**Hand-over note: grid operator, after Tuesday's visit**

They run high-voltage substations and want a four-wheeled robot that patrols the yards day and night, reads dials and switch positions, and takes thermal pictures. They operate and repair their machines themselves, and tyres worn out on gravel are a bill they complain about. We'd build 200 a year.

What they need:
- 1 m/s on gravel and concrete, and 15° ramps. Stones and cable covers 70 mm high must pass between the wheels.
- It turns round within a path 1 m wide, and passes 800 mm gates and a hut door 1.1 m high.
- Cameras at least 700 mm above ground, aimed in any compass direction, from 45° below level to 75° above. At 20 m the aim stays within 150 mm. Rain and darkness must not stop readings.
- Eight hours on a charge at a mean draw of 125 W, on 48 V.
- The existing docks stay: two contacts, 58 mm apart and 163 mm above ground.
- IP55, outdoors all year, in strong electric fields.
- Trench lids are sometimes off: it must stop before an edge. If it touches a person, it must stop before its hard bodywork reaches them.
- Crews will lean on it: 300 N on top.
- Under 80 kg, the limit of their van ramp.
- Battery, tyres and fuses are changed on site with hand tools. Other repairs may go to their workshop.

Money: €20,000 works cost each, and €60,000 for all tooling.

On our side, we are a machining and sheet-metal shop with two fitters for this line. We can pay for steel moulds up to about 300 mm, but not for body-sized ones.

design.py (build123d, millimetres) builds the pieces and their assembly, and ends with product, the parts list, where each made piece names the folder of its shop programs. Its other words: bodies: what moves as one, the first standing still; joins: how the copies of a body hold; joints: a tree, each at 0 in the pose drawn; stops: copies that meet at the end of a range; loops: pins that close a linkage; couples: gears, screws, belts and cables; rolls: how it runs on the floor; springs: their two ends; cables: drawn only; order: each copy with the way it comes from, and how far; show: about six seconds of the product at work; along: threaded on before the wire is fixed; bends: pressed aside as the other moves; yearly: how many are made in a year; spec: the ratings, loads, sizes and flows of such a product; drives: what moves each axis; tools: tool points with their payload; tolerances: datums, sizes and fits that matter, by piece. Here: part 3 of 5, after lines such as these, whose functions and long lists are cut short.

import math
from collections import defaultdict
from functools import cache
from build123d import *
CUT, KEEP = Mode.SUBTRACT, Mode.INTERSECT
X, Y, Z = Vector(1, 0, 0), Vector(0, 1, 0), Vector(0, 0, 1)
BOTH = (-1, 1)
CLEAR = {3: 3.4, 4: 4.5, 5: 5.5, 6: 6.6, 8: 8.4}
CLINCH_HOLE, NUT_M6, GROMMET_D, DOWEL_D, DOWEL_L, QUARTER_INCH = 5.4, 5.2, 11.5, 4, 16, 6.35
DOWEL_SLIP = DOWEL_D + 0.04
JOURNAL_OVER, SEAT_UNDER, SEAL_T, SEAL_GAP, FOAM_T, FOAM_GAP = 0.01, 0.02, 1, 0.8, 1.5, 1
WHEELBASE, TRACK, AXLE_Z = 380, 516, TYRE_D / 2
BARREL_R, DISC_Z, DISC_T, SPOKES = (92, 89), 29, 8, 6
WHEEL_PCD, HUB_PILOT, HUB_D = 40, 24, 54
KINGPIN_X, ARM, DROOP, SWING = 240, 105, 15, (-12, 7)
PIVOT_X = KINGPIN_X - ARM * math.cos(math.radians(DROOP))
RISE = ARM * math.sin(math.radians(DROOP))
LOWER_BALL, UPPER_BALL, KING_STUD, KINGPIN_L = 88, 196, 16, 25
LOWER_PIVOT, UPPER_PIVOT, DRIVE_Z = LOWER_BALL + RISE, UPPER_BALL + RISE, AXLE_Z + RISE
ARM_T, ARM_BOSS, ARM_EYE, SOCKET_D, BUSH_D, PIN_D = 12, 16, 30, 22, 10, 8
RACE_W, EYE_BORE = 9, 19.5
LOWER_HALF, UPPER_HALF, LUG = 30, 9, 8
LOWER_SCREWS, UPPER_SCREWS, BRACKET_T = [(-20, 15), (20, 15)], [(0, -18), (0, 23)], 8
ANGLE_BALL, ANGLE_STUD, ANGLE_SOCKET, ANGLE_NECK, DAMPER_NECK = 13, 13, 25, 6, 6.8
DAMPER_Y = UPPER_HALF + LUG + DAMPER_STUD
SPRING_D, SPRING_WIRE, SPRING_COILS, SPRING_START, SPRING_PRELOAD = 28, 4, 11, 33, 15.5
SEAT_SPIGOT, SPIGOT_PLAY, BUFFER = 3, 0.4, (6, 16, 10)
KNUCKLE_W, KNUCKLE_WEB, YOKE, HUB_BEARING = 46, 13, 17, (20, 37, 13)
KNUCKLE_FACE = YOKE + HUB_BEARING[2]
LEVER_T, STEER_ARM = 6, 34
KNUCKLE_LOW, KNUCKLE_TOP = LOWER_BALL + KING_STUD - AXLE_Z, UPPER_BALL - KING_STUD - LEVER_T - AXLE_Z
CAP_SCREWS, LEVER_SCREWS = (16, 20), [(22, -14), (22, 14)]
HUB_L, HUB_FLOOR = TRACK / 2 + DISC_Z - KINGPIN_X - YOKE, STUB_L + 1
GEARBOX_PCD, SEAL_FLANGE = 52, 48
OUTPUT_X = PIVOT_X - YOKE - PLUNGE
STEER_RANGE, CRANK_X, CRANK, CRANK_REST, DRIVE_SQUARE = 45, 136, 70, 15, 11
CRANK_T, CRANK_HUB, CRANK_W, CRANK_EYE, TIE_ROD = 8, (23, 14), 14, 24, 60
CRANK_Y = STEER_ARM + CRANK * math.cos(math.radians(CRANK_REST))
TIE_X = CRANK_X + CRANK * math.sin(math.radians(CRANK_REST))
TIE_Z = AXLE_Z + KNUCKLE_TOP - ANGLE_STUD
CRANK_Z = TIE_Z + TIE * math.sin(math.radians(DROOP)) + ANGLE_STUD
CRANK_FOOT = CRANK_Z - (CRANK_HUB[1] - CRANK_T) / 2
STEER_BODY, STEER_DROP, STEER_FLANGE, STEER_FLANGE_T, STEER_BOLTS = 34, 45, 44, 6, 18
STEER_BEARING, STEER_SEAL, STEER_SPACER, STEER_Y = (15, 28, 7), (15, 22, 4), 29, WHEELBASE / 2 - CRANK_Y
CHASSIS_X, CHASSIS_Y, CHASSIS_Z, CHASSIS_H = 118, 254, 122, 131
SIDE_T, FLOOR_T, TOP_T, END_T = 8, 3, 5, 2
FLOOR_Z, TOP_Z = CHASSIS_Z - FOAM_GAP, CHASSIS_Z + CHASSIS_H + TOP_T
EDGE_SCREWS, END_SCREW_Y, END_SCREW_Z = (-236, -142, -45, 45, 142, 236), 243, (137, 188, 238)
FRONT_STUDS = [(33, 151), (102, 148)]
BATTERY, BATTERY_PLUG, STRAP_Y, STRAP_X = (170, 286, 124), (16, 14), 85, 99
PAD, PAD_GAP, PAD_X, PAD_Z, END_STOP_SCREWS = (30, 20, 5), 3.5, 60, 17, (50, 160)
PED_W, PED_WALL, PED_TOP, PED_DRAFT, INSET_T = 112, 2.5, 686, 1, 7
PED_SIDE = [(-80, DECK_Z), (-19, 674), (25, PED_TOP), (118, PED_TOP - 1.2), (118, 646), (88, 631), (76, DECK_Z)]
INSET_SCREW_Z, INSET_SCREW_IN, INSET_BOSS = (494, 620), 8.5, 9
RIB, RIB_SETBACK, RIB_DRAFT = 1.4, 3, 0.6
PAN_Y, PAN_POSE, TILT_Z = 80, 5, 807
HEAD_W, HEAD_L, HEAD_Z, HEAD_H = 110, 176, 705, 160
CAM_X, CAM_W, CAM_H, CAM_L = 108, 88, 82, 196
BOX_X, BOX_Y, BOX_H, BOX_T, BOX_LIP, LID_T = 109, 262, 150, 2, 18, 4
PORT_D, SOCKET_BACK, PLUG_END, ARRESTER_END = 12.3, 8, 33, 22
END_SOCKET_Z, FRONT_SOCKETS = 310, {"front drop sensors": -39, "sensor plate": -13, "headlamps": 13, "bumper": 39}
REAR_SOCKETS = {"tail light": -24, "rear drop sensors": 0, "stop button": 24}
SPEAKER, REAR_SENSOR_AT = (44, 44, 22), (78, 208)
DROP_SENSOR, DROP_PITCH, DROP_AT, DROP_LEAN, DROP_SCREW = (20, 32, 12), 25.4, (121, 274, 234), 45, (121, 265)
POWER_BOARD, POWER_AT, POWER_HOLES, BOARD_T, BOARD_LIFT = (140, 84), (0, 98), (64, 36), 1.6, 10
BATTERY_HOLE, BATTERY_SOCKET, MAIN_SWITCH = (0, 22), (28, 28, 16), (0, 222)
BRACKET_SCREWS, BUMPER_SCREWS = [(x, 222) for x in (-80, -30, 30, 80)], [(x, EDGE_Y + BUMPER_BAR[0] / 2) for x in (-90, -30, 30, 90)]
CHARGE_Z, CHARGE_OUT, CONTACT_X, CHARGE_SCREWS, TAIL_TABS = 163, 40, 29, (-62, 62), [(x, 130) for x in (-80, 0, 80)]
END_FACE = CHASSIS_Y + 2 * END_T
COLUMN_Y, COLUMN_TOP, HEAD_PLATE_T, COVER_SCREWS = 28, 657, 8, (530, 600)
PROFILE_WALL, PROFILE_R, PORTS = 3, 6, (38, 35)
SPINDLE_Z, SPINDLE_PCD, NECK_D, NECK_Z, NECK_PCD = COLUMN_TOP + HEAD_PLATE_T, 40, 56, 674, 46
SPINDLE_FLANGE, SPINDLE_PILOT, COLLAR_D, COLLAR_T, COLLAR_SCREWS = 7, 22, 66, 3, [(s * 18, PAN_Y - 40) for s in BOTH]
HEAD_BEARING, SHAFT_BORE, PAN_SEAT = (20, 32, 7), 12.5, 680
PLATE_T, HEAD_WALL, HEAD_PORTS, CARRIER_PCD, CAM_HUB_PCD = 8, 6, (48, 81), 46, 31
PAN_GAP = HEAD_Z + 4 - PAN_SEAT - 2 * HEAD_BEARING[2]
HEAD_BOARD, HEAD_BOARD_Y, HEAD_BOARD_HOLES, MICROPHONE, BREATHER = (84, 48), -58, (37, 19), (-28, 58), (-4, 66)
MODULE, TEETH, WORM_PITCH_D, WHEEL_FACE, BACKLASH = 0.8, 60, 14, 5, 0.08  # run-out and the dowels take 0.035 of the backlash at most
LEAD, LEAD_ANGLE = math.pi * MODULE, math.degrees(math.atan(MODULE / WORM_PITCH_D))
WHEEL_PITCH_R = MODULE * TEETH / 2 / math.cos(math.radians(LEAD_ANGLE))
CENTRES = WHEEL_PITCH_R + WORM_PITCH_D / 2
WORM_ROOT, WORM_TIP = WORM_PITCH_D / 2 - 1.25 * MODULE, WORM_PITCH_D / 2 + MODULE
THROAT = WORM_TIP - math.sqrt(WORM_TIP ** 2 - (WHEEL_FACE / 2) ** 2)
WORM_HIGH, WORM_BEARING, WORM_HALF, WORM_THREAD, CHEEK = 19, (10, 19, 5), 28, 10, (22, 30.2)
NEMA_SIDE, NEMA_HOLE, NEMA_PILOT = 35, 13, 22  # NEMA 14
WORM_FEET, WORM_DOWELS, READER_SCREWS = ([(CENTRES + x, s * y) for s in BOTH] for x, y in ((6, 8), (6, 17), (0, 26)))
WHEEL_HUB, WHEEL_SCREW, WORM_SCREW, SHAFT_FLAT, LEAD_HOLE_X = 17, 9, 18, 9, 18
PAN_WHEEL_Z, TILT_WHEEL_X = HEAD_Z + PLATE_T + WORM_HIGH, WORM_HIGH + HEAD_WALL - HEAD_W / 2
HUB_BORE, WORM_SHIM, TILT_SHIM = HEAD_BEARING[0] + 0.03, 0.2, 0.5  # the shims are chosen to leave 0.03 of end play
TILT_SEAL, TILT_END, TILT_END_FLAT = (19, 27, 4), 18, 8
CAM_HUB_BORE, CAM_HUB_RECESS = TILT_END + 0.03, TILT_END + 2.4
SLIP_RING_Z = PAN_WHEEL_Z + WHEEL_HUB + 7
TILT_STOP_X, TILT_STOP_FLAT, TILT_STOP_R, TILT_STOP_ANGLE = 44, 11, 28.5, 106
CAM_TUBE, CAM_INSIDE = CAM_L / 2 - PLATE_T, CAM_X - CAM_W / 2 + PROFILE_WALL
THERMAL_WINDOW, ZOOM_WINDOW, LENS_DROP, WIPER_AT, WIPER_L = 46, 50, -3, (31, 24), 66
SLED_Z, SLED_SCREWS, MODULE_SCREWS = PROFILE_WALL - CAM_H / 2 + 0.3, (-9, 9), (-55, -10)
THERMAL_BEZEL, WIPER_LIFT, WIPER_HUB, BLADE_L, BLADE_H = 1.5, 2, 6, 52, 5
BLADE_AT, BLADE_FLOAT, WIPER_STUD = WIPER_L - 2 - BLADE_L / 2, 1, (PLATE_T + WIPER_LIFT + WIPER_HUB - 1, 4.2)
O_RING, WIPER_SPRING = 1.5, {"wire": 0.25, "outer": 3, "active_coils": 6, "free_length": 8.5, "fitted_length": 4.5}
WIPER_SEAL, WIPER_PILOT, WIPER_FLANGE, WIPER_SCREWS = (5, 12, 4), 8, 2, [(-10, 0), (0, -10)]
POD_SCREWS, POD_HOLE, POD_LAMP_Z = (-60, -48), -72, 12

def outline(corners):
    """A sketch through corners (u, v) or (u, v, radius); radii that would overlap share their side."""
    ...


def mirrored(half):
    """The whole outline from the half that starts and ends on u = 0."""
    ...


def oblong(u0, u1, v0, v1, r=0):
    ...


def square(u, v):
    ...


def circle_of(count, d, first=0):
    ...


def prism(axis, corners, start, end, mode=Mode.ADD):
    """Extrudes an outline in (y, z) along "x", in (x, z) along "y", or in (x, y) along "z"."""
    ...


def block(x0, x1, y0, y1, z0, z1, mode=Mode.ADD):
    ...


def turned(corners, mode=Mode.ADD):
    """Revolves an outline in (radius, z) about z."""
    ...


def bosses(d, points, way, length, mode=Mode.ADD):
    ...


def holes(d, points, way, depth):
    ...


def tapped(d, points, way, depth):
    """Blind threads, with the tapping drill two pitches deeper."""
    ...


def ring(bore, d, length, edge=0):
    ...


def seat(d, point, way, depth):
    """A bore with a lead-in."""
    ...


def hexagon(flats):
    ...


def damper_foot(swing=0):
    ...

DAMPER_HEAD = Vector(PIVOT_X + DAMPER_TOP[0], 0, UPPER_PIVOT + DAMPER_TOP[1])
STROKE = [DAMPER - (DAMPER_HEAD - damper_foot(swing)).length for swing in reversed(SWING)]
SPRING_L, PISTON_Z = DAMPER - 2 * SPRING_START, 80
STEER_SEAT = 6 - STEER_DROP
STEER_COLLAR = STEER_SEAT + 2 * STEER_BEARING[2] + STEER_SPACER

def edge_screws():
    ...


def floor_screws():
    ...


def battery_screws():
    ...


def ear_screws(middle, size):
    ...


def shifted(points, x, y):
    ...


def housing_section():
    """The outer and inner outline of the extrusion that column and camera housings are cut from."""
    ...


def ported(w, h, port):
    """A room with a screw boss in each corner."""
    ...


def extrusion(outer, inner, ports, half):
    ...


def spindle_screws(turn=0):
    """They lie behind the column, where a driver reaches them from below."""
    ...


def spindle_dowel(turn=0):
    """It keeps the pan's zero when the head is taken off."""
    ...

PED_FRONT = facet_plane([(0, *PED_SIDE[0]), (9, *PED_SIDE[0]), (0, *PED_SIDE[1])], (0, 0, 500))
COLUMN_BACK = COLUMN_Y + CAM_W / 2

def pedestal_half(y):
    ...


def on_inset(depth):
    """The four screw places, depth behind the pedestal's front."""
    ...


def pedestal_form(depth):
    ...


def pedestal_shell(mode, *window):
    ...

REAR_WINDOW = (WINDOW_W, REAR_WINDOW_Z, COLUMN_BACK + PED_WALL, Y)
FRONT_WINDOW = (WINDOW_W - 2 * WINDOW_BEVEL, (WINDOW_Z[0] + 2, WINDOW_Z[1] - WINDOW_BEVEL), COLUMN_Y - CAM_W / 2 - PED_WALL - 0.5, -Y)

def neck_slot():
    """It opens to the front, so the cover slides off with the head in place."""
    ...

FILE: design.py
def make_pedestal_cover():
    rear = PED_SIDE[3][0]
    with BuildPart() as ribs:  # each pair locates two screw blocks, and fades toward the rear
        for p in on_inset(INSET_BOSS + RIB_SETBACK)[::2]:
            crest, draft = pedestal_half(p.Y) - PED_WALL - RIB, (rear - p.Y) * math.tan(math.radians(RIB_DRAFT))
            root = RIB / 2 + draft
            prism("x", [(p.Y, p.Z - RIB / 2), (rear, p.Z - root), (rear, p.Z + root), (p.Y, p.Z + RIB / 2)], -PED_W, PED_W)
            prism("z", mirrored([(0, p.Y), (crest, p.Y), (crest - draft, rear), (0, rear)]), p.Z - 2 * root, p.Z + 2 * root, CUT)
        add(pedestal_form(PED_WALL / 2), mode=KEEP)
    with BuildPart() as part:
        add(pedestal_shell(CUT, *REAR_WINDOW))
        add(ribs.part)
        holes(CLEAR[3], [(0, COLUMN_BACK, z) for z in COVER_SCREWS], Y, PED_WALL)
        add(neck_slot(), mode=CUT)
    return part.part


def make_pedestal_inset():
    with BuildPart() as well:
        turned([(0, 0), (5, 0), (5.2, INSET_BOSS + 2), (0, INSET_BOSS + 2)])
    with BuildPart() as bore:
        turned([(0, 0), (CLEAR[3] / 2, 0), (CLEAR[3] / 2, 3), (3.2, 3), (3.4, INSET_BOSS + 2), (0, INSET_BOSS + 2)])
    places = [Plane(p, z_dir=-Y) for p in on_inset(INSET_BOSS)]
    with BuildPart() as part:
        with Locations(places):
            add(well.part)
        split(bisect_by=PED_FRONT.offset(-1), keep=Keep.BOTTOM)
        add(pedestal_shell(KEEP, *FRONT_WINDOW))
        with Locations(places):
            add(bore.part, mode=CUT)
    return part.part


@cache
def make_screw_block():
    """z points to the nose, and x to the cover's drafted wall."""
    with BuildPart() as part:
        prism("y", [(-3.5, 0), (INSET_SCREW_IN, 0), (INSET_SCREW_IN - 9 * math.tan(math.radians(PED_DRAFT)), -9), (-3.5, -9)], -6, 6)
        block(INSET_SCREW_IN - RIB - 0.4, INSET_SCREW_IN, -RIB / 2 - 0.1, RIB / 2 + 0.1, -9, -RIB_SETBACK, CUT)
        holes(4, [(0, 0, 0)], -Z, 9)
    return part.part


def make_neck_collar():
    """It stands on the head plate, and laps over the slot in the cover."""
    r, top = COLLAR_D / 2, PED_TOP + COLLAR_T
    with BuildPart() as part:
        prism("z", [(-r, PED_SIDE[2][0], 4), (r, PED_SIDE[2][0], 4), (r, PAN_Y + r, r - 0.5), (-r, PAN_Y + r, r - 0.5)], PED_TOP + 0.3, top)
        chamfer(part.edges().group_by(Axis.Z)[-1], 1.5)
        bosses(12, [(*p, SPINDLE_Z) for p in COLLAR_SCREWS], Z, PED_TOP + 1 - SPINDLE_Z)
        holes(NECK_D + 2, [(0, PAN_Y, top)], -Z, COLLAR_T)
        holes(CLEAR[4], [(*p, SPINDLE_Z) for p in COLLAR_SCREWS], Z, 13)
        holes(8.2, [(*p, SPINDLE_Z + 13) for p in COLLAR_SCREWS], Z, 20)
    return part.part


# Pan bearing: z = 0 is the spindle's or the neck's underside.

def make_pan_spindle():
    """Above its bearing seats it is eased, so that the inner rings slide down to them."""
    r, bore, pilot, eased = (HEAD_BEARING[0] + JOURNAL_OVER) / 2, SHAFT_BORE / 2, SPINDLE_PILOT / 2 - 0.02, HEAD_BEARING[0] / 2 - 0.01
    seat_z, wheel, top = (z - SPINDLE_Z for z in (PAN_SEAT, PAN_WHEEL_Z, SLIP_RING_Z))
    seat_top = seat_z + 2 * HEAD_BEARING[2] + PAN_GAP
    with BuildPart() as part:
        turned([(bore, -3), (pilot - 0.5, -3), (pilot, -2.5), (pilot, 0), (26, 0), (26, SPINDLE_FLANGE), (12, SPINDLE_FLANGE), (12, seat_z - 0.5), (11.7, seat_z), (r, seat_z),
                (r, seat_top), (eased, seat_top + 1), (eased, top - 0.7), (eased - 0.7, top), (bore, top)])
        block(-r, r, -r, -SHAFT_FLAT, wheel + WHEEL_SCREW - 4, wheel + WHEEL_SCREW + 4, CUT)
        holes(4, spindle_screws(-PAN_POSE), Z, SPINDLE_FLANGE)
        holes(DOWEL_SLIP, spindle_dowel(-PAN_POSE), Z, SPINDLE_FLANGE)
    return part.part


def make_neck():
    bore, seat_z, top = HEAD_BEARING[1] / 2, PAN_SEAT - NECK_Z, HEAD_Z - NECK_Z
    with BuildPart() as part:
        turned([(13, 0), (NECK_D / 2 - 1, 0), (NECK_D / 2, 1), (NECK_D / 2, top), (17.98, top), (17.98, top + 3.5), (17.6, top + 3.9),
                (bore + 0.4, top + 3.9), (bore, top + 3.5), (bore, seat_z), (15, seat_z), (15, 1.5), (13, 1.5)])
        tapped(4, [(*p, top) for p in circle_of(4, NECK_PCD, 45)], -Z, 9)
    return part.part


def make_neck_spacer():
    return ring(28.5, HEAD_BEARING[1] - 0.1, PAN_GAP)


def make_inner_spacer():
    """As long as the neck spacer: the lock nut clamps the inner rings through it, and not through the balls."""
    return ring(HEAD_BEARING[0] + 0.1, 23.5, PAN_GAP)


def make_wheel_spacer():
    return ring(HEAD_BEARING[0] + 0.1, 23.5, PLATE_T - 4 + TILT_SHIM)


def make_lock_nut():
    with BuildPart() as part:
        turned([(10, 0), (13, 0), (16, 1.5), (16, 6), (10, 6)])
        with PolarLocations(16, 4):
            Box(4, 4, 14, mode=CUT)
    return part.part


def make_slip_ring():
    with BuildPart() as part:
        turned([(0, -26), (SHAFT_BORE / 2 - 0.03, -26), (SHAFT_BORE / 2 - 0.03, 0), (9, 0), (9, 2), (3.53, 2), (3.53, -20), (0, -20)])
    return part.part


def make_slip_ring_rotor():
    with BuildPart() as part:
        bosses(7, [(0, 0, 6)], -Z, 25.95)
    return part.part


# Worm set

def gear_outline(rise):
    """Involute teeth, shifted outward by rise, with a gap on +x."""
    pitch, pressure = WHEEL_PITCH_R, math.radians(20)

    def flank(r, side, tooth):
        roll = math.acos(pitch * math.cos(pressure) / r)
        half = math.pi / 2 / TEETH + (rise * math.tan(pressure) - BACKLASH / 2) / pitch + math.tan(pressure) - pressure - math.tan(roll) + roll
        turn = 2 * math.pi * (tooth + 0.5) / TEETH + side * half
        return r * math.cos(turn), r * math.sin(turn)

    radii = [pitch + rise + height for height in (-1.25 * MODULE, 0, MODULE)]
    edges = []
    for k in range(TEETH):
        rising, falling = ([flank(r, side, k) for r in radii] for side in BOTH)
        edges += [Edge.make_three_point_arc(*rising), Edge.make_line(rising[2], falling[2]),
                  Edge.make_three_point_arc(*falling[::-1]), Edge.make_line(falling[0], flank(radii[0], -1, k + 1))]
    return Face(Wire(edges))


@cache
def make_worm_wheel():
    """Its teeth are throated, so that they bear on the worm along lines."""
    half, bore = WHEEL_FACE / 2, HUB_BORE / 2
    twist = math.degrees(half * math.tan(math.radians(LEAD_ANGLE)) / WHEEL_PITCH_R)
    with BuildPart() as part:
        loft([Pos(0, 0, s * half) * Rot(0, 0, s * twist) * gear_outline(abs(s) * THROAT) for s in (-1, 0, 1)])
        turned([(0, TILT_SHIM - WORM_HIGH), (11.75, TILT_SHIM - WORM_HIGH), (11.75, half), (16, half), (16, WHEEL_HUB - 3.2), (13, WHEEL_HUB - 3.2), (13, WHEEL_HUB), (0, WHEEL_HUB)])
        holes(2 * bore, [(0, 0, WHEEL_HUB)], -Z, WHEEL_HUB + WORM_HIGH)
        holes(4, [(0, 0, WHEEL_SCREW)], -Y, 17)
    return part.part


def worm_blank():
    journal, shoulder, neck = (WORM_BEARING[0] + JOURNAL_OVER) / 2, WORM_HALF - WORM_BEARING[2], WORM_ROOT - 0.1
    half = [(0, WORM_HALF), (journal - 0.4, WORM_HALF), (journal, WORM_HALF - 0.4), (journal, shoulder), (neck, shoulder), (neck, WORM_THREAD), (WORM_TIP, WORM_THREAD)]
    return half + [(r, -z) for r, z in reversed(half)]


@cache
def make_worm():
    pitch, slope, root, tip = WORM_PITCH_D / 2, math.tan(math.radians(20)), WORM_ROOT, WORM_TIP
    gap = [(r, s * (LEAD / 4 + (r - pitch) * slope)) for r, s in ((root, -1), (tip + 0.3, -1), (tip + 0.3, 1), (root, 1))]
    groove = sweep(Plane.XZ * outline(gap), Helix(LEAD, LEAD, pitch), is_frenet=True)
    with BuildPart() as part:
        turned(worm_blank())
        for k in range(-5, 5):
            add(Pos(0, 0, (k + 0.25) * LEAD) * Rot(0, 0, 90) * groove, mode=CUT)
        holes(5, [(0, 0, WORM_HALF)], -Z, 17)
        holes(3, [(0, 0, WORM_SCREW)], -Y, 7)
    return part.part


@cache
def make_worm_bracket():
    """The origin is in the middle of the worm."""
    half, (inner, outer) = NEMA_SIDE / 2, CHEEK
    with BuildPart() as part:
        block(-half, half, -outer, outer, -WORM_HIGH, half)
        block(-half, half, -inner, inner, 8 - WORM_HIGH, half, CUT)
        holes(15, [(0, outer, 0)], -Y, 2 * outer)
        holes(WORM_BEARING[1], [(0, outer, 0)], -Y, outer + WORM_HALF)
        seat(NEMA_PILOT, (0, outer, 0), -Y, outer - WORM_HALF + 0.2)
        holes(CLEAR[3], [(x, outer, z) for x, z in motor_screws()], -Y, outer - inner)
        holes(6, [(x, -outer, z) for x, z in motor_screws()], Y, outer + inner)
        for d, points in ((4, WORM_FEET), (DOWEL_D, WORM_DOWELS)):
            holes(d, [(x - CENTRES, y, -WORM_HIGH) for x, y in points], Z, 8)
        tapped(3, [(0, y, half) for _, y in READER_SCREWS], -Z, 4.5)
    return part.part


def motor_screws():
    return square(NEMA_HOLE, NEMA_HOLE)


@cache
def make_head_motor():
    half = NEMA_SIDE / 2
    with BuildPart() as part:
        for low, high, r in ((-7, 0, 2.5), (-27, -7, 6), (-44, -27, 2.5)):
            prism("z", oblong(-half, half, -half, half, r), low, high)
        bosses(NEMA_PILOT - 0.04, [(0, 0, 0)], Z, 2)
        holes(14, [(0, 0, 1)], Z, 1)
        holes(5.06, [(0, 0, 2)], -Z, 30)
        holes(3, motor_screws(), -Z, 5.5)
    return part.part


@cache
def make_head_motor_shaft():
    with BuildPart() as part:
        bosses(4.98, [(0, 0, -27.95)], Z, 45.95)
        block(-3, 3, 2, 3, 4, 18, CUT)
    return part.part


@cache
def make_encoder_head():
    with BuildPart() as part:
        prism("z", [(18, -8), (27, -14), (27, -30, 2), (37, -30, 2), (37, 30, 2), (27, 30, 2), (27, 14), (18, 8)], 0, 2.5)
        block(28, 36, -6, 6, 2.5, 7)
        holes(3.2, READER_SCREWS, Z, 2.5)
    return part.part


# Head body: the origin is on the pan axis.

def head_section():
    return oblong(-HEAD_W / 2, HEAD_W / 2, -HEAD_L / 2, HEAD_L / 2, 5), ported(HEAD_W / 2 - HEAD_WALL, HEAD_L / 2 - PROFILE_WALL, HEAD_PORTS)


def end_cap(outer, ports):
    """A plate from z = 0 with a bevelled outer edge and four sunk screws."""
    with BuildPart() as part:
        prism("z", outer, 0, PLATE_T)
        chamfer(part.edges().group_by(Axis.Z)[-1], 1.2)
        holes(CLEAR[4], square(*ports), Z, PLATE_T)
        holes(7.5, [(*p, PLATE_T) for p in square(*ports)], -Z, 4.2)
    return part.part


def make_head_base():
    """It lies upside down: z = 0 is its inner face, and its y is the head's -y."""
    with BuildPart() as part:
        add(end_cap(head_section()[0], HEAD_PORTS))
        turned(oblong(NECK_D / 2 + 0.5, COLLAR_D / 2, PLATE_T, PLATE_T + COLLAR_T))
        holes(28.5, [(0, 0, 0)], Z, PLATE_T)
        holes(DOWEL_D, WORM_DOWELS, Z, PLATE_T)
        seat(36, (0, 0, PLATE_T), -Z, 4)
        holes(CLEAR[4], circle_of(4, NECK_PCD, 45) + WORM_FEET, Z, PLATE_T)
        holes(8, circle_of(4, NECK_PCD, 45), Z, 2.5)
        tapped(3, shifted(square(*HEAD_BOARD_HOLES), 0, -HEAD_BOARD_Y), Z, 5.3)
        holes(8, [(x, -y) for x, y in (MICROPHONE, BREATHER)], Z, PLATE_T)
    return part.part


def make_head_lid():
    with BuildPart() as part:
        add(end_cap(head_section()[0], HEAD_PORTS))
        prism("z", oblong(-42, 42, -76, 76, 8), 0, 5, CUT)
    return part.part


def section_gasket(outer, inner, ports):
    with BuildPart() as part:
        prism("z", outer, 0, SEAL_T)
        prism("z", inner, 0, SEAL_T, CUT)
        holes(CLEAR[4], square(*ports), Z, SEAL_T)
    return part.part


def make_head_gasket():
    return section_gasket(*head_section(), HEAD_PORTS)


@cache
def make_camera_gasket():
    return section_gasket(*housing_section(), PORTS)


def tilt_stops(z):
    return [Vector(HEAD_W / 2, 0, z) + Z.rotate(Axis.X, s * TILT_STOP_ANGLE) * TILT_STOP_R for s in BOTH]


def make_head_shell():
    z = TILT_Z - HEAD_Z - HEAD_H / 2
    with BuildPart() as part:
        add(extrusion(*head_section(), HEAD_PORTS, HEAD_H / 2 - PLATE_T))
        for s in BOTH:
            seat(38, (s * HEAD_W / 2, 0, z), -s * X, HEAD_WALL)
            holes(3, [(s * HEAD_W / 2, y, z + v) for v, y in circle_of(3, CARRIER_PCD)], -s * X, HEAD_WALL)
        for d, points in ((CLEAR[4], WORM_FEET), (DOWEL_D, WORM_DOWELS)):
            holes(d, [(-HEAD_W / 2, y, z - v) for v, y in points], X, HEAD_WALL)
        holes(DOWEL_D, tilt_stops(z), -X, HEAD_WALL)
    return part.part


@cache
def make_tilt_carrier():
    """It slides over its bearing once that is on the shaft."""
    bore, floor, lip, seal = HEAD_BEARING[1] / 2, HEAD_BEARING[2] - HEAD_WALL, TILT_SEAL[0] / 2 + 0.5, TILT_SEAL[1] / 2
    with BuildPart() as part:
        turned([(bore + 0.4, -HEAD_WALL), (18.5, -HEAD_WALL), (18.98, 0.5 - HEAD_WALL), (18.98, 0), (27, 0), (27, 3), (18, 3), (18, 6.5), (lip, 6.5),
                (lip, 5.3), (seal, 5.3), (seal, floor), (bore, floor), (bore, 0.4 - HEAD_WALL)])
        holes(CLEAR[3], circle_of(3, CARRIER_PCD), Z, 3)
    return part.part

def make_tilt_shaft():
    """Along z, which is the head's x. Each end steps down twice: the bearing passes clear of the seal's land, and the seal's lip clear of the flat."""
    r, bore, end, collar = (HEAD_BEARING[0] + JOURNAL_OVER) / 2, SHAFT_BORE / 2, CAM_INSIDE + 10, (TILT_WHEEL_X + WHEEL_HUB, HEAD_W / 2 - HEAD_WALL)
    journal, land, stub, wall, screw = collar[1] + HEAD_BEARING[2], TILT_SEAL[0] / 2, TILT_END / 2, CAM_X - CAM_W / 2, TILT_WHEEL_X + WHEEL_SCREW
    steps = [(r, journal - 0.6), (land, journal + 0.3), (land, wall - 2.5), (stub, wall - 0.5), (stub, end - 1), (stub - 0.5, end), (bore, end)]
    with BuildPart() as part:
        turned([*((u, -z) for u, z in reversed(steps)), (r, collar[0]), (11.75, collar[0]), (11.75, collar[1]), (r, collar[1]), *steps])
        for z in (5 - end, end - 5):
            block(-r, r, -r, -TILT_END_FLAT, z - 3.5, z + 3.5, CUT)
        block(-r, -SHAFT_FLAT, -r, r, screw - 3.5, screw + 3.5, CUT)
        holes(GROMMET_D, [(0, 0, LEAD_HOLE_X)], -Y, 12)
        block(-12, -TILT_STOP_FLAT, -r, r, TILT_STOP_X - 5, collar[1], CUT)
        holes(4, [(0, 0, TILT_STOP_X)], -X, 12)
    return part.part


def make_microphone():
    with BuildPart() as part:
        turned([(0, -12), (4, -12), (4, 0), (6, 0), (6, 2, 0.8), (0, 2)])
    return part.part


def make_breather():
    """It lets the head breathe, and both cameras through the hollow tilt shaft, so that cooling draws no water past their seals"""
    with BuildPart() as part:
        bosses(8, [(0, 0, 0)], -Z, PLATE_T)
        prism("z", hexagon(11), 0, 2.5)
    return part.part


# Cameras: z runs along the lens, y is up, and x is the head's x.

@cache
def make_camera_hub():
    with BuildPart() as part:
        add(ring(CAM_HUB_BORE, 40, 10, 0.4))
        holes(CAM_HUB_RECESS, [(0, 0, 10)], -Z, 2)
        holes(3, circle_of(3, CAM_HUB_PCD), Z, 10)
        holes(4, [(0, 0, 5)], -Y, 21)
    return part.part


@cache
def make_shaft_ring():
    with BuildPart() as part:
        Torus((TILT_END + O_RING) / 2, O_RING / 2)
    return part.part


def camera_housing(side):
    with BuildPart() as part:
        add(extrusion(*housing_section(), PORTS, CAM_TUBE - SEAL_GAP))
        holes(TILT_END + 0.2, [(-side * CAM_W / 2, 0, 0)], side * X, PROFILE_WALL)
        holes(CLEAR[3], [(-side * CAM_W / 2, *p) for p in circle_of(3, CAM_HUB_PCD, 90 - 90 * side)], side * X, PROFILE_WALL)
    return part.part


def make_thermal_housing():
    return camera_housing(-1)


def make_zoom_housing():
    with BuildPart() as part:
        add(camera_housing(1))
        holes(3, [(0, CAM_H / 2, -y) for y in POD_SCREWS], -Y, PROFILE_WALL)
        holes(GROMMET_D, [(0, CAM_H / 2, -POD_HOLE)], -Y, PROFILE_WALL)
    return part.part


def lens_cap(window, drop, bezel=0):
    r = window / 2 + 0.1
    with BuildPart() as part:
        add(end_cap(housing_section()[0], PORTS))
        holes(window - 4, [(0, drop, 0)], Z, PLATE_T)
        holes(2 * r, [(0, drop, PLATE_T)], -Z, 2 + bezel)
        if bezel:
            turned([(0, PLATE_T - bezel), (r, PLATE_T - bezel), (r + bezel, PLATE_T), (0, PLATE_T)], CUT)
    return part.part


def make_thermal_cap():
    return lens_cap(THERMAL_WINDOW, 0, THERMAL_BEZEL)


def make_zoom_cap():
    with BuildPart() as part:
        add(lens_cap(ZOOM_WINDOW, LENS_DROP))
        holes(WIPER_PILOT, [WIPER_AT], Z, PLATE_T)
        holes(WIPER_SEAL[1], [(*WIPER_AT, PLATE_T)], -Z, WIPER_SEAL[2])
        tapped(3, shifted(WIPER_SCREWS, *WIPER_AT), Z, 5.3)
    return part.part


@cache
def make_rear_cap():
    with BuildPart() as part:
        add(end_cap(housing_section()[0], PORTS))
        holes(CLEAR[3], [(x, SLED_Z + 4) for x in SLED_SCREWS], Z, PLATE_T)
    return part.part


@cache
def make_window(d):
    with BuildPart() as part:
        bosses(d, [(0, 0, 0)], -Z, 2)
    return part.part


@cache
def make_camera_sled():
    """In the head's axes, from the middle of a housing, but with z from the sled's underside."""
    with BuildPart() as part:
        block(-15, 15, -66, CAM_TUBE, 0, 8)
        holes(CLEAR[3], [(0, y) for y in MODULE_SCREWS], Z, 8)
        holes(6.5, [(0, y) for y in MODULE_SCREWS], Z, 4)
        tapped(3, [(x, CAM_TUBE, 4) for x in SLED_SCREWS], -Y, 9.5)
    return part.part


@cache
def make_camera_module(width, top, lens, drop):
    with BuildPart() as part:
        prism("y", oblong(-width / 2, width / 2, SLED_Z + 8, top, 3), -66, 12)
        bosses(lens, [(0, -66, drop)], -Y, 25)
        holes(lens - 6, [(0, -91, drop)], Y, 2)
        holes(3, [(0, y, SLED_Z + 8) for y in MODULE_SCREWS], Z, 6)
    return part.part


def make_lamp_pod():
    """It stands on the zoom housing, flush with its cap."""
    front = -CAM_L / 2
    with BuildPart() as part:
        prism("y", [(-17, 0), (17, 0), (11, 25, 11), (-11, 25, 11)], front + 1, front + 60)
        prism("x", [(front, 0), (front + 60, 0), (front + 60, 4), (front + 28, 26, 40), (front, 26)], -20, 20, KEEP)
        holes(16.2, [(0, front, POD_LAMP_Z)], Y, 17)
        block(-3, 3, front + 16, POD_HOLE + 3, 0, POD_LAMP_Z + 3, CUT)
        holes(GROMMET_D + 1, [(0, POD_HOLE)], Z, 4.5)
        holes(CLEAR[3], [(0, y) for y in POD_SCREWS], Z, 4)
        holes(6.5, [(0, y, 4) for y in POD_SCREWS], Z, 25)
    return part.part


# Wiper: the blade floats in a channel of the arm, and a spring at its middle presses it on the glass with 1.1 N.

def make_wiper_motor():
    """It stays behind the cap, whose lip seal its shaft passes. A pilot centres it, and two screws in blind holes clock its sweep."""
    r = WIPER_PILOT / 2 - 0.02
    with BuildPart() as part:
        turned([(0, -34), (6, -34), (6, 0), (r, 0), (r, 2.5), (r - 0.5, 3), (0, 3)])
        prism("z", [(6.5, 6.5, 6), (-14, 6.5, 4), (-14, -3, 4), (-3, -14, 4), (6.5, -14, 4)], -WIPER_FLANGE, 0)
        holes(3.2, WIPER_SCREWS, -Z, WIPER_FLANGE)
        holes(WIPER_SEAL[0] + 0.06, [(0, 0, 3)], -Z, 9)
    return part.part


def make_wiper_shaft():
    shoulder, (stud, length) = PLATE_T + WIPER_LIFT, WIPER_STUD
    with BuildPart() as part:
        turned([(0, -5.95), (2.5, -5.95), (2.5, shoulder), (2, shoulder), (2, stud), (1.5, stud), (1.5, stud + length), (0, stud + length)])
        block(-2, 2, 1.5, 2, shoulder, stud, CUT)
    return part.part


def make_wiper_arm():
    back, half = BLADE_H - WIPER_LIFT, BLADE_L / 2 + 0.2
    with BuildPart() as part:
        prism("z", [(4.5, -4.5, 4), (4.5, 4.5, 4), (-8, 3.5), (-WIPER_L, 3.5, 2), (-WIPER_L, -3.5, 2), (-8, -3.5)], 0, 9)
        block(-4.5, 5, -5, 5, WIPER_HUB, 9, CUT)
        holes(4.2, [(0, 0, 0)], Z, WIPER_HUB)
        block(-2, 2, 1.6, 2.5, 0, WIPER_HUB)
        block(-BLADE_AT - half, half - BLADE_AT, -1.7, 1.7, 0, back + BLADE_FLOAT, CUT)
        holes(WIPER_SPRING["outer"] + 0.3, [(-BLADE_AT, 0, back)], Z, WIPER_SPRING["fitted_length"])
    return part.part


def make_wiper_blade():
    with BuildPart() as part:
        prism("x", mirrored([(0, 0), (0.25, 0), (0.5, 1.8), (1.5, 1.8), (1.5, BLADE_H), (0, BLADE_H)]), -BLADE_L / 2, BLADE_L / 2)
    return part.part


def make_wiper_spring():
    return ring(WIPER_SPRING["outer"] - 2 * WIPER_SPRING["wire"], WIPER_SPRING["outer"], WIPER_SPRING["fitted_length"])


# Where each copy goes, what it moves with, and in which order

at, bodies = defaultdict(list), defaultdict(list, frame=[])
joins, joints, loops, stops, couples, springs, bends, drives, cables = ([] for _ in range(9))
HOME = Location()


def aim(point, way, x_way=None):
    return Location(Plane(Vector(point), x_dir=x_way, z_dir=way))


class Site:
    """A local frame in which copies are placed and steps are listed."""

    def __init__(self, place=HOME, body="frame"):
        self.place, self.body = place, body

    def point(self, p):
        return [round(v, 3) for v in (self.place * Pos(Vector(p))).position]

    def way(self, v):
        return [round(c, 6) for c in (self.place * Pos(Vector(v))).position - self.place.position]

    def put(self, name, place=HOME, body=None):
        at[name].append(self.place * place)
        copy = f"{name}-{len(at[name])}"
        bodies[body or self.body].append(copy)
        return copy

    def step(self, copies, way, travel=40):
        return {"put": [copies] if isinstance(copies, str) else list(copies), "from": self.way(way), "travel": travel}

    def fit(self, name, points, way, body=None, travel=30, join=None):
        """Copies with their z along the way that they come from; join is (copy, kind)."""
        copies = [self.put(name, aim(p, way), body) for p in points]
        joins.extend([copy, *join] for copy in copies if join)
        return self.step(copies, way, travel)

    def gasket(self, name, point, way):
        """A flat gasket on a face, drawn at its free thickness."""
        return self.step(self.put(name, aim(Vector(point) - way * (SEAL_T - SEAL_GAP) / 2, way, X)), way)

    def bearing(self, name, place, outer_body, inner_body):
        return [self.put(f"{name} outer ring", place, outer_body), self.put(f"{name} inner ring", place, inner_body)]

    def joint(self, name, kind, on, moves, point, axis, **more):
        joints.append({"name": name, "type": kind, "on": on, "moves": moves, "at": self.point(point), "axis": self.way(axis), **more})

    def loop(self, a, b, point, axis, **more):
        loops.append({"between": [a, b], "at": self.point(point), "axis": self.way(axis), **more})


def first(*copies):
    return {"put": list(copies)}


def group(name, *steps):
    return {"group": name, "steps": list(steps)}


class Corner(Site):
    """One wheel station: x points outward, y = 0 is the axle, and end is the way to the nearer end of the robot."""

    def __init__(self, side, axle):
        super().__init__(Pos(0, axle * WHEELBASE / 2, 0) * Rot(0, 0, 90 - 90 * side))
        self.side, self.axle, self.end = side, axle, side * axle
        self.name = f"{'front' if axle < 0 else 'rear'} {'left' if side > 0 else 'right'}"

    def own(self, word):
        return f"{self.name} {word}"

    def on_side_plate(self):
        motor = self.put("Wheel motor", Pos(CHASSIS_X - SIDE_T, 0, DRIVE_Z))
        output = self.put("Wheel motor output", aim((OUTPUT_X, 0, DRIVE_Z), -X, Z), self.own("drive"))
        flange = self.put("Seal flange", aim((CHASSIS_X, 0, DRIVE_Z), X, Y))
        seal = self.put("Drive seal", aim((CHASSIS_X + 2, 0, DRIVE_Z), -X))
        joins.append([seal, flange, "press"])
        # 0.64 N m through 30:1; a rear wheel needs 13 N m on a 20 degree slope. The brake gives 12, which leaves the rear wheels on the ground.
        drives.append({"joint": self.own("wheel"), "by": [motor, output], "rated": 15, "peak": 22, "speed": 510, "brake": True})
        steps = [self.step([motor, output], -X), group(self.own("seal flange"), first(flange), self.step(seal, -X)), self.step("@" + self.own("seal flange"), X),
                 self.fit("Button screw M5x20", [(CHASSIS_X + 3.5, y, DRIVE_Z + z) for y, z in circle_of(4, GEARBOX_PCD, 45)], X)]
        for name, pivot, screws in (("Lower bracket", LOWER_PIVOT, LOWER_SCREWS), ("Upper bracket", UPPER_PIVOT, UPPER_SCREWS)):
            steps += [self.step(self.put(name, Pos(PIVOT_X, 0, pivot)), X), self.fit("Cap screw M6x16", [(CHASSIS_X + BRACKET_T, y, pivot + z) for y, z in screws], X)]
        return steps

    def wishbone(self, level, half, ball, way, socket, inner):
        """An arm with its bushes and ball joint; way leads from the ball to the knuckle. The circlip's lugs lie toward the pivot, clear of the kingpin."""
        body, place = self.own(f"{level.lower()} arm"), Pos(PIVOT_X, 0, ball + RISE) * Rot(0, DROOP, 0)
        arm, socket = self.put(f"{level} arm", place, body), self.put(socket, place * Pos(ARM, 0, 0), body)
        joins.append([socket, arm, "press"])
        bushes = [self.fit("Pivot bush", [(PIVOT_X, s * half, ball + RISE)], s * Y, body, join=(arm, "press")) for s in BOTH]
        clip, out = self.put("Race circlip", place * aim(X * ARM - way * RACE_W / 2, -way, X), body), -way.rotate(Axis.Y, DROOP)
        return [group(body, first(arm), *bushes, {"put": [socket, inner], "path": [self.way(out * ARM_T), self.way(-way * 30)]}, self.step(clip, out, 20)),
                self.step("@" + body, -way)]

    def suspension(self):
        knuckle, wheel, centre = self.own("knuckle"), self.own("wheel"), Vector(KINGPIN_X, 0, AXLE_Z)
        inner, slope = Vector(PIVOT_X, 0, DRIVE_Z), X.rotate(Axis.Y, DROOP)
        carrier = self.put("Knuckle", Pos(centre), knuckle)
        rings = self.bearing("Hub bearing", aim(centre + X * YOKE, X), knuckle, wheel)
        hub = self.put("Hub", aim(centre + X * YOKE, X, Z), wheel)
        joins.extend([[rings[0], carrier, "press"], [rings[1], hub, "press"]])
        bells = [self.put("Joint bell", aim(inner, -X, Z), self.own("drive")), self.put("Joint bell", aim(centre, X, Z), wheel)]
        shaft = [*bells, *(self.put(name, aim(start, way), self.own("shaft"))
                           for name, start, way in (("Drive shaft", inner, slope), ("Joint boot", inner, slope), ("Joint boot", centre, -slope)))]
        lever = Pos(centre + Z * (KNUCKLE_TOP + LEVER_T / 2)) * Rot(90 + 90 * self.end, 0, 0) * Pos(0, 0, -LEVER_T / 2)
        washer = centre + X * (YOKE + HUB_FLOOR)
        steps = [group(knuckle, first(carrier), self.step(rings, X), self.step(self.put("Bearing cap", aim(centre + X * KNUCKLE_FACE, X, Y), knuckle), X),
                       self.fit("Button screw M3x8", [centre + Vector(KNUCKLE_FACE + 2, *p) for p in square(*CAP_SCREWS)], X, knuckle),
                       self.step(hub, X), self.step(shaft, -X, 70), self.fit("Thick washer", [washer], X, wheel), self.fit("Button screw M6x16", [washer + X * 3], X, wheel),
                       self.step(self.put("Steering arm", lever, knuckle), Z),
                       self.fit("Button screw M5x16", [centre + Vector(*p, KNUCKLE_TOP + LEVER_T) for p in LEVER_SCREWS], Z, knuckle),
                       *self.wishbone("Lower", LOWER_HALF, LOWER_BALL, Z, "Swivel race", self.put("Swivel ball", Pos(KINGPIN_X, 0, LOWER_BALL), self.own("swivel"))),
                       self.fit("Kingpin", [(KINGPIN_X, 0, LOWER_BALL + KING_STUD)], -Z, knuckle, 45),
                       *self.wishbone("Upper", UPPER_HALF, UPPER_BALL, -Z, "Kingpin socket", self.put("Kingpin stud", aim((KINGPIN_X, 0, UPPER_BALL), -Z), knuckle))),
                 self.step("@" + knuckle, X, 70)]
        for name, wide, z in (("Lower pin", LOWER_HALF + LUG, LOWER_PIVOT), ("Upper pin", UPPER_HALF + LUG, UPPER_PIVOT)):
            pin = self.put(name, aim((PIVOT_X, self.end * wide, z), -self.end * Y))
            clip = self.put("Pin clip", aim((PIVOT_X, -self.end * (wide + 0.15), z), -self.end * Y, -X))
            steps += [self.step(pin, self.end * Y, 2 * wide + 6), self.step(clip, X, 20)]
        at_rest = {self.own("suspension"): 0}
        self.joint(self.own("suspension"), "hinge", "frame", self.own("lower arm"), (PIVOT_X, 0, LOWER_PIVOT), Y, range=list(SWING))
        self.joint(self.own("upper pivot"), "hinge", "frame", self.own("upper arm"), (PIVOT_X, 0, UPPER_PIVOT), Y)
        self.joint(self.own("swivel"), "hinge", self.own("lower arm"), self.own("swivel"), (KINGPIN_X, 0, LOWER_BALL), Y)
        self.joint(self.own("steering"), "hinge", self.own("swivel"), knuckle, (KINGPIN_X, 0, LOWER_BALL), Z, range=[-STEER_RANGE, STEER_RANGE], after=at_rest)
        self.loop(knuckle, self.own("upper arm"), (KINGPIN_X, 0, UPPER_BALL), Z, type="ball")
        self.joint(wheel, "hinge", knuckle, wheel, (TRACK / 2, 0, AXLE_Z), self.side * X)
        self.joint(self.own("drive"), "hinge", "frame", self.own("drive"), (CHASSIS_X - SIDE_T, 0, DRIVE_Z), self.side * X)
        self.joint(self.own("shaft"), "ball", self.own("drive"), self.own("shaft"), inner, slope)
        self.loop(self.own("shaft"), wheel, centre, slope, type="ball")
        couples.append({"follows": self.own("drive"), "drive": wheel, "ratio": 1, "between": bells})  # through the balls of both joints
        return steps

    def angle_joint(self, ball, shank, stud, socket_body, stud_body, kind="Angle"):
        shank = shank.normalized()
        return [self.put(f"{kind} socket", aim(ball, shank, stud - shank * stud.dot(shank)), socket_body), self.put(f"{kind} stud", aim(ball, stud), stud_body)]

    def damper(self):
        out, case, rod = self.end * Y, self.own("damper"), self.own("damper rod")
        foot, head = damper_foot() + out * DAMPER_Y, DAMPER_HEAD + out * DAMPER_Y
        up = (head - foot).normalized()
        unit = [self.put("Damper body", aim(foot, up), case), self.put("Damper rod", aim(foot, up), rod)]
        spring = self.put("Spring", aim(foot + up * SPRING_START, up))
        springs.append({"copy": spring, "from": [rod, self.point(foot + up * SPRING_START)], "to": [case, self.point(head - up * SPRING_START)]})
        self.joint(case, "hinge", "frame", case, head, Y)
        self.joint(self.own("stroke"), "slide", case, rod, foot + up * PISTON_Z, up, range=[round(s, 2) for s in STROKE])
        self.loop(rod, self.own("lower arm"), foot, Y, type="ball")
        stops.extend({"joint": self.own("suspension"), "at": swing, "between": unit} for swing in SWING)
        buffer = self.put("Bump buffer", aim(foot + up * (SPRING_START + SEAT_SPIGOT), up), rod)
        bends.append([buffer, unit[0]])
        return [group(case, first(*unit), self.step(self.put("Spring seat", aim(head - up * ANGLE_SOCKET, -up), case), up), self.step(spring, -up, 120), self.step(buffer, -up),
                      self.step(self.put("Spring seat", aim(foot + up * ANGLE_SOCKET, up), rod), -up),
                      self.step(self.angle_joint(foot, up, -out, rod, self.own("lower arm"), "Damper"), -up),
                      self.step(self.angle_joint(head, -up, -out, case, "frame", "Damper"), up)),
                {"put": ["@" + case], "path": [self.way(out * 14), self.way(out * 40 + X * 20)]}]

    def steering(self):
        crank, tie, top = self.own("crank"), self.own("tie rod"), Vector(CRANK_X, -self.end * CRANK_Y, TOP_Z)
        inner, outer = Vector(TIE_X, -self.end * STEER_ARM, CRANK_Z - ANGLE_STUD), Vector(KINGPIN_X, -self.end * STEER_ARM, TIE_Z)
        lever, along, foot = Vector(inner.X - top.X, inner.Y - top.Y), (outer - inner).normalized(), Vector(top.X, top.Y, CRANK_FOOT)
        housing, shaft = self.put("Steering housing", Pos(top)), self.put("Steering shaft", aim(top, Z, lever), crank)
        low, high = (self.bearing("Steering bearing", Pos(top + Z * z), "frame", crank) for z in (STEER_SEAT, STEER_COLLAR - STEER_BEARING[2]))
        key = self.put("Steering key", aim(top, Z, lever), crank)
        motor = [self.put("Steering motor", aim(top + Z * STEER_FLANGE_T, Z, self.end * X)), self.put("Steering motor output", aim(top + Z * STEER_FLANGE_T, Z, lever), crank)]
        arm = self.put("Crank", aim(foot + Z * CRANK_HUB[1] / 2, self.end * Z, lever), crank)
        joins.extend([copy, shaft, "press"] for copy in (low[1], high[1], arm))
        self.joint(crank, "hinge", "frame", crank, top, -self.end * Z)
        self.joint(tie, "ball", crank, tie, inner, along)
        self.loop(tie, self.own("knuckle"), outer, Z, type="ball")
        # The motor gives the crank 27 N m, and its driver allows 30. The linkage passes on 0.5 of that straight ahead, and 0.31 to 0.79 at the locks.
        # At the weak lock that is 9.3 N m, against 8.9 from the tyre and the wheel drive at its peak.
        # At full lock and droop the tyre clears the spring by 6, and by 4 on the hard stop.
        drives.append({"joint": self.own("steering"), "by": motor, "rated": 8, "peak": 15, "speed": 90, "brake": True})
        return [group(self.own("steering unit"), first(housing), self.fit("Steering seal", [top + Z * (STEER_SEAT - STEER_SEAL[2] - 0.5)], Z, travel=60, join=(housing, "press")),
                      group(shaft, first(shaft), self.step(high, -Z, 75), self.step(self.put("Steering spacer", Pos(top + Z * (STEER_SEAT + STEER_BEARING[2]))), -Z, 70),
                            self.step(low, -Z), self.step(key, lever.normalized(), 20)),
                      self.step("@" + shaft, Z, 80)),
                self.step("@" + self.own("steering unit"), Z, 80), self.step(motor, Z),
                self.fit("Cap screw M4x16", [top + Vector(*p, STEER_FLANGE_T + 6) for p in square(STEER_BOLTS, STEER_BOLTS)], Z, travel=18),
                self.step(arm, -Z, CRANK_HUB[1] + 2), self.fit("Crank washer", [foot], -Z, crank), self.fit("Button screw M5x12", [foot - Z * 1.2], -Z, crank),
                group(tie, first(self.put("Tie rod", aim((inner + outer) / 2 + along * TIE_ROD / 2, along), tie)),
                      self.fit("Nut M6", [inner + along * (ANGLE_SOCKET + NUT_M6)], -along, tie),
                      self.fit("Nut M6", [outer - along * (ANGLE_SOCKET + NUT_M6)], along, tie),
                      self.step(self.angle_joint(inner, along, Z, tie, crank), -along), self.step(self.angle_joint(outer, -along, Z, tie, self.own("knuckle")), along)),
                {"put": ["@" + tie], "path": [self.way(Z * -14), self.way(Y * -self.end * 30), self.way(X * 150)]},
                self.fit("Thin nut M8", [inner + Z * (ANGLE_STUD + CRANK_T)], Z, crank, 9),
                self.fit("Thin nut M8", [outer + Z * (ANGLE_STUD + LEVER_T)], Z, self.own("knuckle"), 9)]

    def wheel(self):
        wheel, centre = self.own("wheel"), Vector(TRACK / 2, 0, AXLE_Z)
        rim, self.tyre = (self.put(name, aim(centre, X, Z), wheel) for name in ("Rim", "Tyre"))
        joins.append([self.tyre, rim, "press"])
        return [group(wheel, first(rim), self.step(self.tyre, -X, 90)), self.step("@" + wheel, X, 90),
                self.fit("Button screw M6x16", [centre + Vector(DISC_Z + DISC_T + 1, y, z) for z, y in circle_of(SPOKES, WHEEL_PCD)], X, wheel)]


frame = Site()
corners = [Corner(side, axle) for axle in BOTH for side in BOTH]


def level(points, z):
    return [(*p, z) for p in points]


def clinched(name, place, points, way, *more):
    """A sheet with its clinch nuts, built aside."""
    sheet = frame.put(name, place)
    return group(sheet, first(sheet), frame.fit("Clinch nut", points, way, travel=6, join=(sheet, "press")), *more)


def bulkheads(name, points, way, wall=BOX_T, back=SOCKET_BACK):
    return [frame.fit(name, points, way), frame.fit("Gland nut", [Vector(p) - way * wall for p in points], -way, travel=back + 4)]


def end_sockets(end):
    return [(x, end * BOX_Y, END_SOCKET_Z) for x in (FRONT_SOCKETS if end < 0 else REAR_SOCKETS).values()]


def dowels(site, points, way, into, name="Dowel"):
    """Dowels that are pressed in from the way until they lie flush with the points."""
    return site.fit(name, [Vector(p) - way * DOWEL_L for p in points], way, join=(into, "press"))


def spacers(points, way, length):
    return [frame.fit(f"Spacer {length:.0f}", points, way), frame.fit("Button screw M4x10", [Vector(p) - way * BOX_T for p in points], -way)]


def electronics(units, z, way, screw):
    steps = [frame.step(frame.put(name, aim((*middle, z), way, X)), way) for name, (middle, _) in units.items()]
    return steps + [frame.fit(screw, level([p for unit in units.values() for p in ear_screws(*unit)], z + 2 * way.Z), way)]


def board(site, name, middle, z, screws):
    spots = shifted(square(*screws), *middle)
    return [site.fit("Board spacer", level(spots, z), Z), site.step(site.put(name, Pos(*middle, z + BOARD_LIFT)), Z),
            site.fit("Button screw M3x6", level(spots, z + BOARD_LIFT + BOARD_T), Z)]


def battery_tray():
    floor, top = FLOOR_Z - FLOOR_T, FLOOR_Z + BATTERY[2] + PAD_GAP
    steps = [first(frame.put("Floor plate", Pos(0, 0, floor))), frame.step(frame.put("Battery", Pos(0, 0, FLOOR_Z)), Z)]
    for end in BOTH:
        for name, place, (x, y), pad, way in (("Battery strap", Pos(0, end * STRAP_Y, FLOOR_Z), (STRAP_X, STRAP_Y), (STRAP_Y, top), Z),
                                              ("Battery stop", Rot(0, 0, 90 - 90 * end) * Pos(0, 0, FLOOR_Z), END_STOP_SCREWS, (BATTERY[1] / 2 + PAD_GAP, FLOOR_Z + PAD_Z), end * Y)):
            pads = [frame.put("Battery pad", aim(Vector(s * PAD_X, end * pad[0], pad[1]) + way * (PAD[2] - PAD_GAP) / 2, -way, X)) for s in BOTH]
            holder = clinched(name, place, [(s * x, end * y, FLOOR_Z + 2) for s in BOTH], Z, frame.step(pads, -way))
            joins.extend([copy, holder["group"], "glue"] for copy in pads)
            steps += [holder, frame.step("@" + holder["group"], way, 140)]
    steps += [frame.fit(name, level(battery_screws(), z), -Z) for name, z in (("Sealing washer", floor), ("Button screw M4x10", floor - 1))]
    steps += [frame.step(frame.put("Floor gasket", Pos(0, 0, FLOOR_Z + (FOAM_GAP - FOAM_T) / 2)), Z), frame.fit("Floor shim", level(floor_screws(), FLOOR_Z), Z)]
    return [group("battery tray", *steps), frame.step("@battery tray", -Z, 145), frame.fit("Button screw M4x12", level(floor_screws(), floor), -Z)]


def chassis():
    inside, steps = END_FACE - END_T, [first(frame.put("Top plate", Pos(0, 0, TOP_Z - TOP_T)))]
    for side in BOTH:
        plate = frame.put("Side plate", Rot(0, 0, 90 - 90 * side) * Pos(CHASSIS_X, 0, 0))
        steps += [group(plate, first(plate), *(step for c in corners if c.side == side for step in c.on_side_plate())), frame.step("@" + plate, -Z, 90)]
    contacts = [Vector(s * CONTACT_X, END_FACE + CHARGE_OUT, CHARGE_Z) for s in BOTH]
    sensors = [Vector(s * REAR_SENSOR_AT[0], END_FACE, REAR_SENSOR_AT[1]) for s in BOTH]
    return steps + [
        frame.fit("Button screw M4x12", level(edge_screws(), TOP_Z), Z), *(frame.step(frame.put("Sill", Rot(0, 0, 90 - 90 * end)), end * Y) for end in BOTH),
        clinched("Front plate", Rot(0, 0, 180) * Pos(0, END_FACE, 0), [(x, -inside, z) for x, z in BRACKET_SCREWS], Y,
                 frame.fit("Button screw M4x10", [(x, -END_FACE, z) for x, z in FRONT_STUDS], -Y), frame.fit("Nut M4", [(x, -inside, z) for x, z in FRONT_STUDS], Y)),
        frame.step("@Front plate-1", -Y),
        frame.step(frame.put("Bumper bracket"), -Y), frame.fit("Button screw M4x10", [(x, -END_FACE - 3, z) for x, z in BRACKET_SCREWS], -Y),
        clinched("Rear plate", Pos(0, END_FACE, 0), [(x, inside, CHARGE_Z) for x in CHARGE_SCREWS], -Y,
                 frame.fit("Main switch", [(MAIN_SWITCH[0], END_FACE, MAIN_SWITCH[1])], Y), frame.fit("Switch nut", [(MAIN_SWITCH[0], inside, MAIN_SWITCH[1])], -Y),
                 frame.fit("Ultrasonic sensor", sensors, Y), frame.fit("Sensor nut", [p - Y * END_T for p in sensors], -Y),
                 frame.fit("Grommet", [(s * CONTACT_X, inside, CHARGE_Z) for s in BOTH], -Y, join=("Rear plate-1", "press")),
                 group("charging block", first(frame.put("Charge block", Pos(0, END_FACE, CHARGE_Z))), frame.fit("Charge contact", contacts, Y),
                       frame.fit("Thick washer", [p - Y * 4 for p in contacts], -Y, travel=45), frame.fit("Nut M6", [p - Y * 7 for p in contacts], -Y, travel=45)),
                 frame.step("@charging block", Y), frame.fit("Button screw M4x10", [(x, END_FACE + 4, CHARGE_Z) for x in CHARGE_SCREWS], Y, travel=55)),
        frame.step("@Rear plate-1", Y),
        *(frame.fit(name, [(side * (CHASSIS_X + END_T), s * END_SCREW_Y, z) for s in BOTH for z in heights], side * X)
          for side in BOTH for name, heights in (("Button screw M4x20", END_SCREW_Z[:1]), ("Button screw M4x10", END_SCREW_Z[1:]))),
        frame.step([frame.put("Tail tab", aim((x, END_FACE, z), Y, Z)) for x, z in TAIL_TABS], Y), frame.fit("Button screw M4x12", [(x, END_FACE + 2, z) for x, z in TAIL_TABS], Y)]


def drop_sensor_site(side, end):
    beam = Vector(side, end).normalized() * math.tan(math.radians(DROP_LEAN)) - Z
    return Site(aim((side * DROP_AT[0], end * DROP_AT[1], DROP_AT[2]), Vector(-side, end).normalized(), beam.normalized()))


def drop_sensor(side, end):
    site, screws = drop_sensor_site(side, end), circle_of(2, DROP_PITCH, 90)
    holder = frame.put("Drop block", aim(Z * DROP_AT[2], side * end * Z, side * X))
    top = Vector(side * DROP_SCREW[0], end * DROP_SCREW[1], TOP_Z)
    return [group(holder, first(holder), frame.fit("Insert M4", [top - Z * TOP_T], Z, join=(holder, "press")), site.fit("Insert M3", screws, Z, join=(holder, "press")),
                  site.step(site.put("Drop sensor"), Z), site.fit("Button screw M3x16", level(screws, DROP_SENSOR[2]), Z)),
            frame.step("@" + holder, end * Y), frame.fit("Button screw M4x10", [top], Z)]
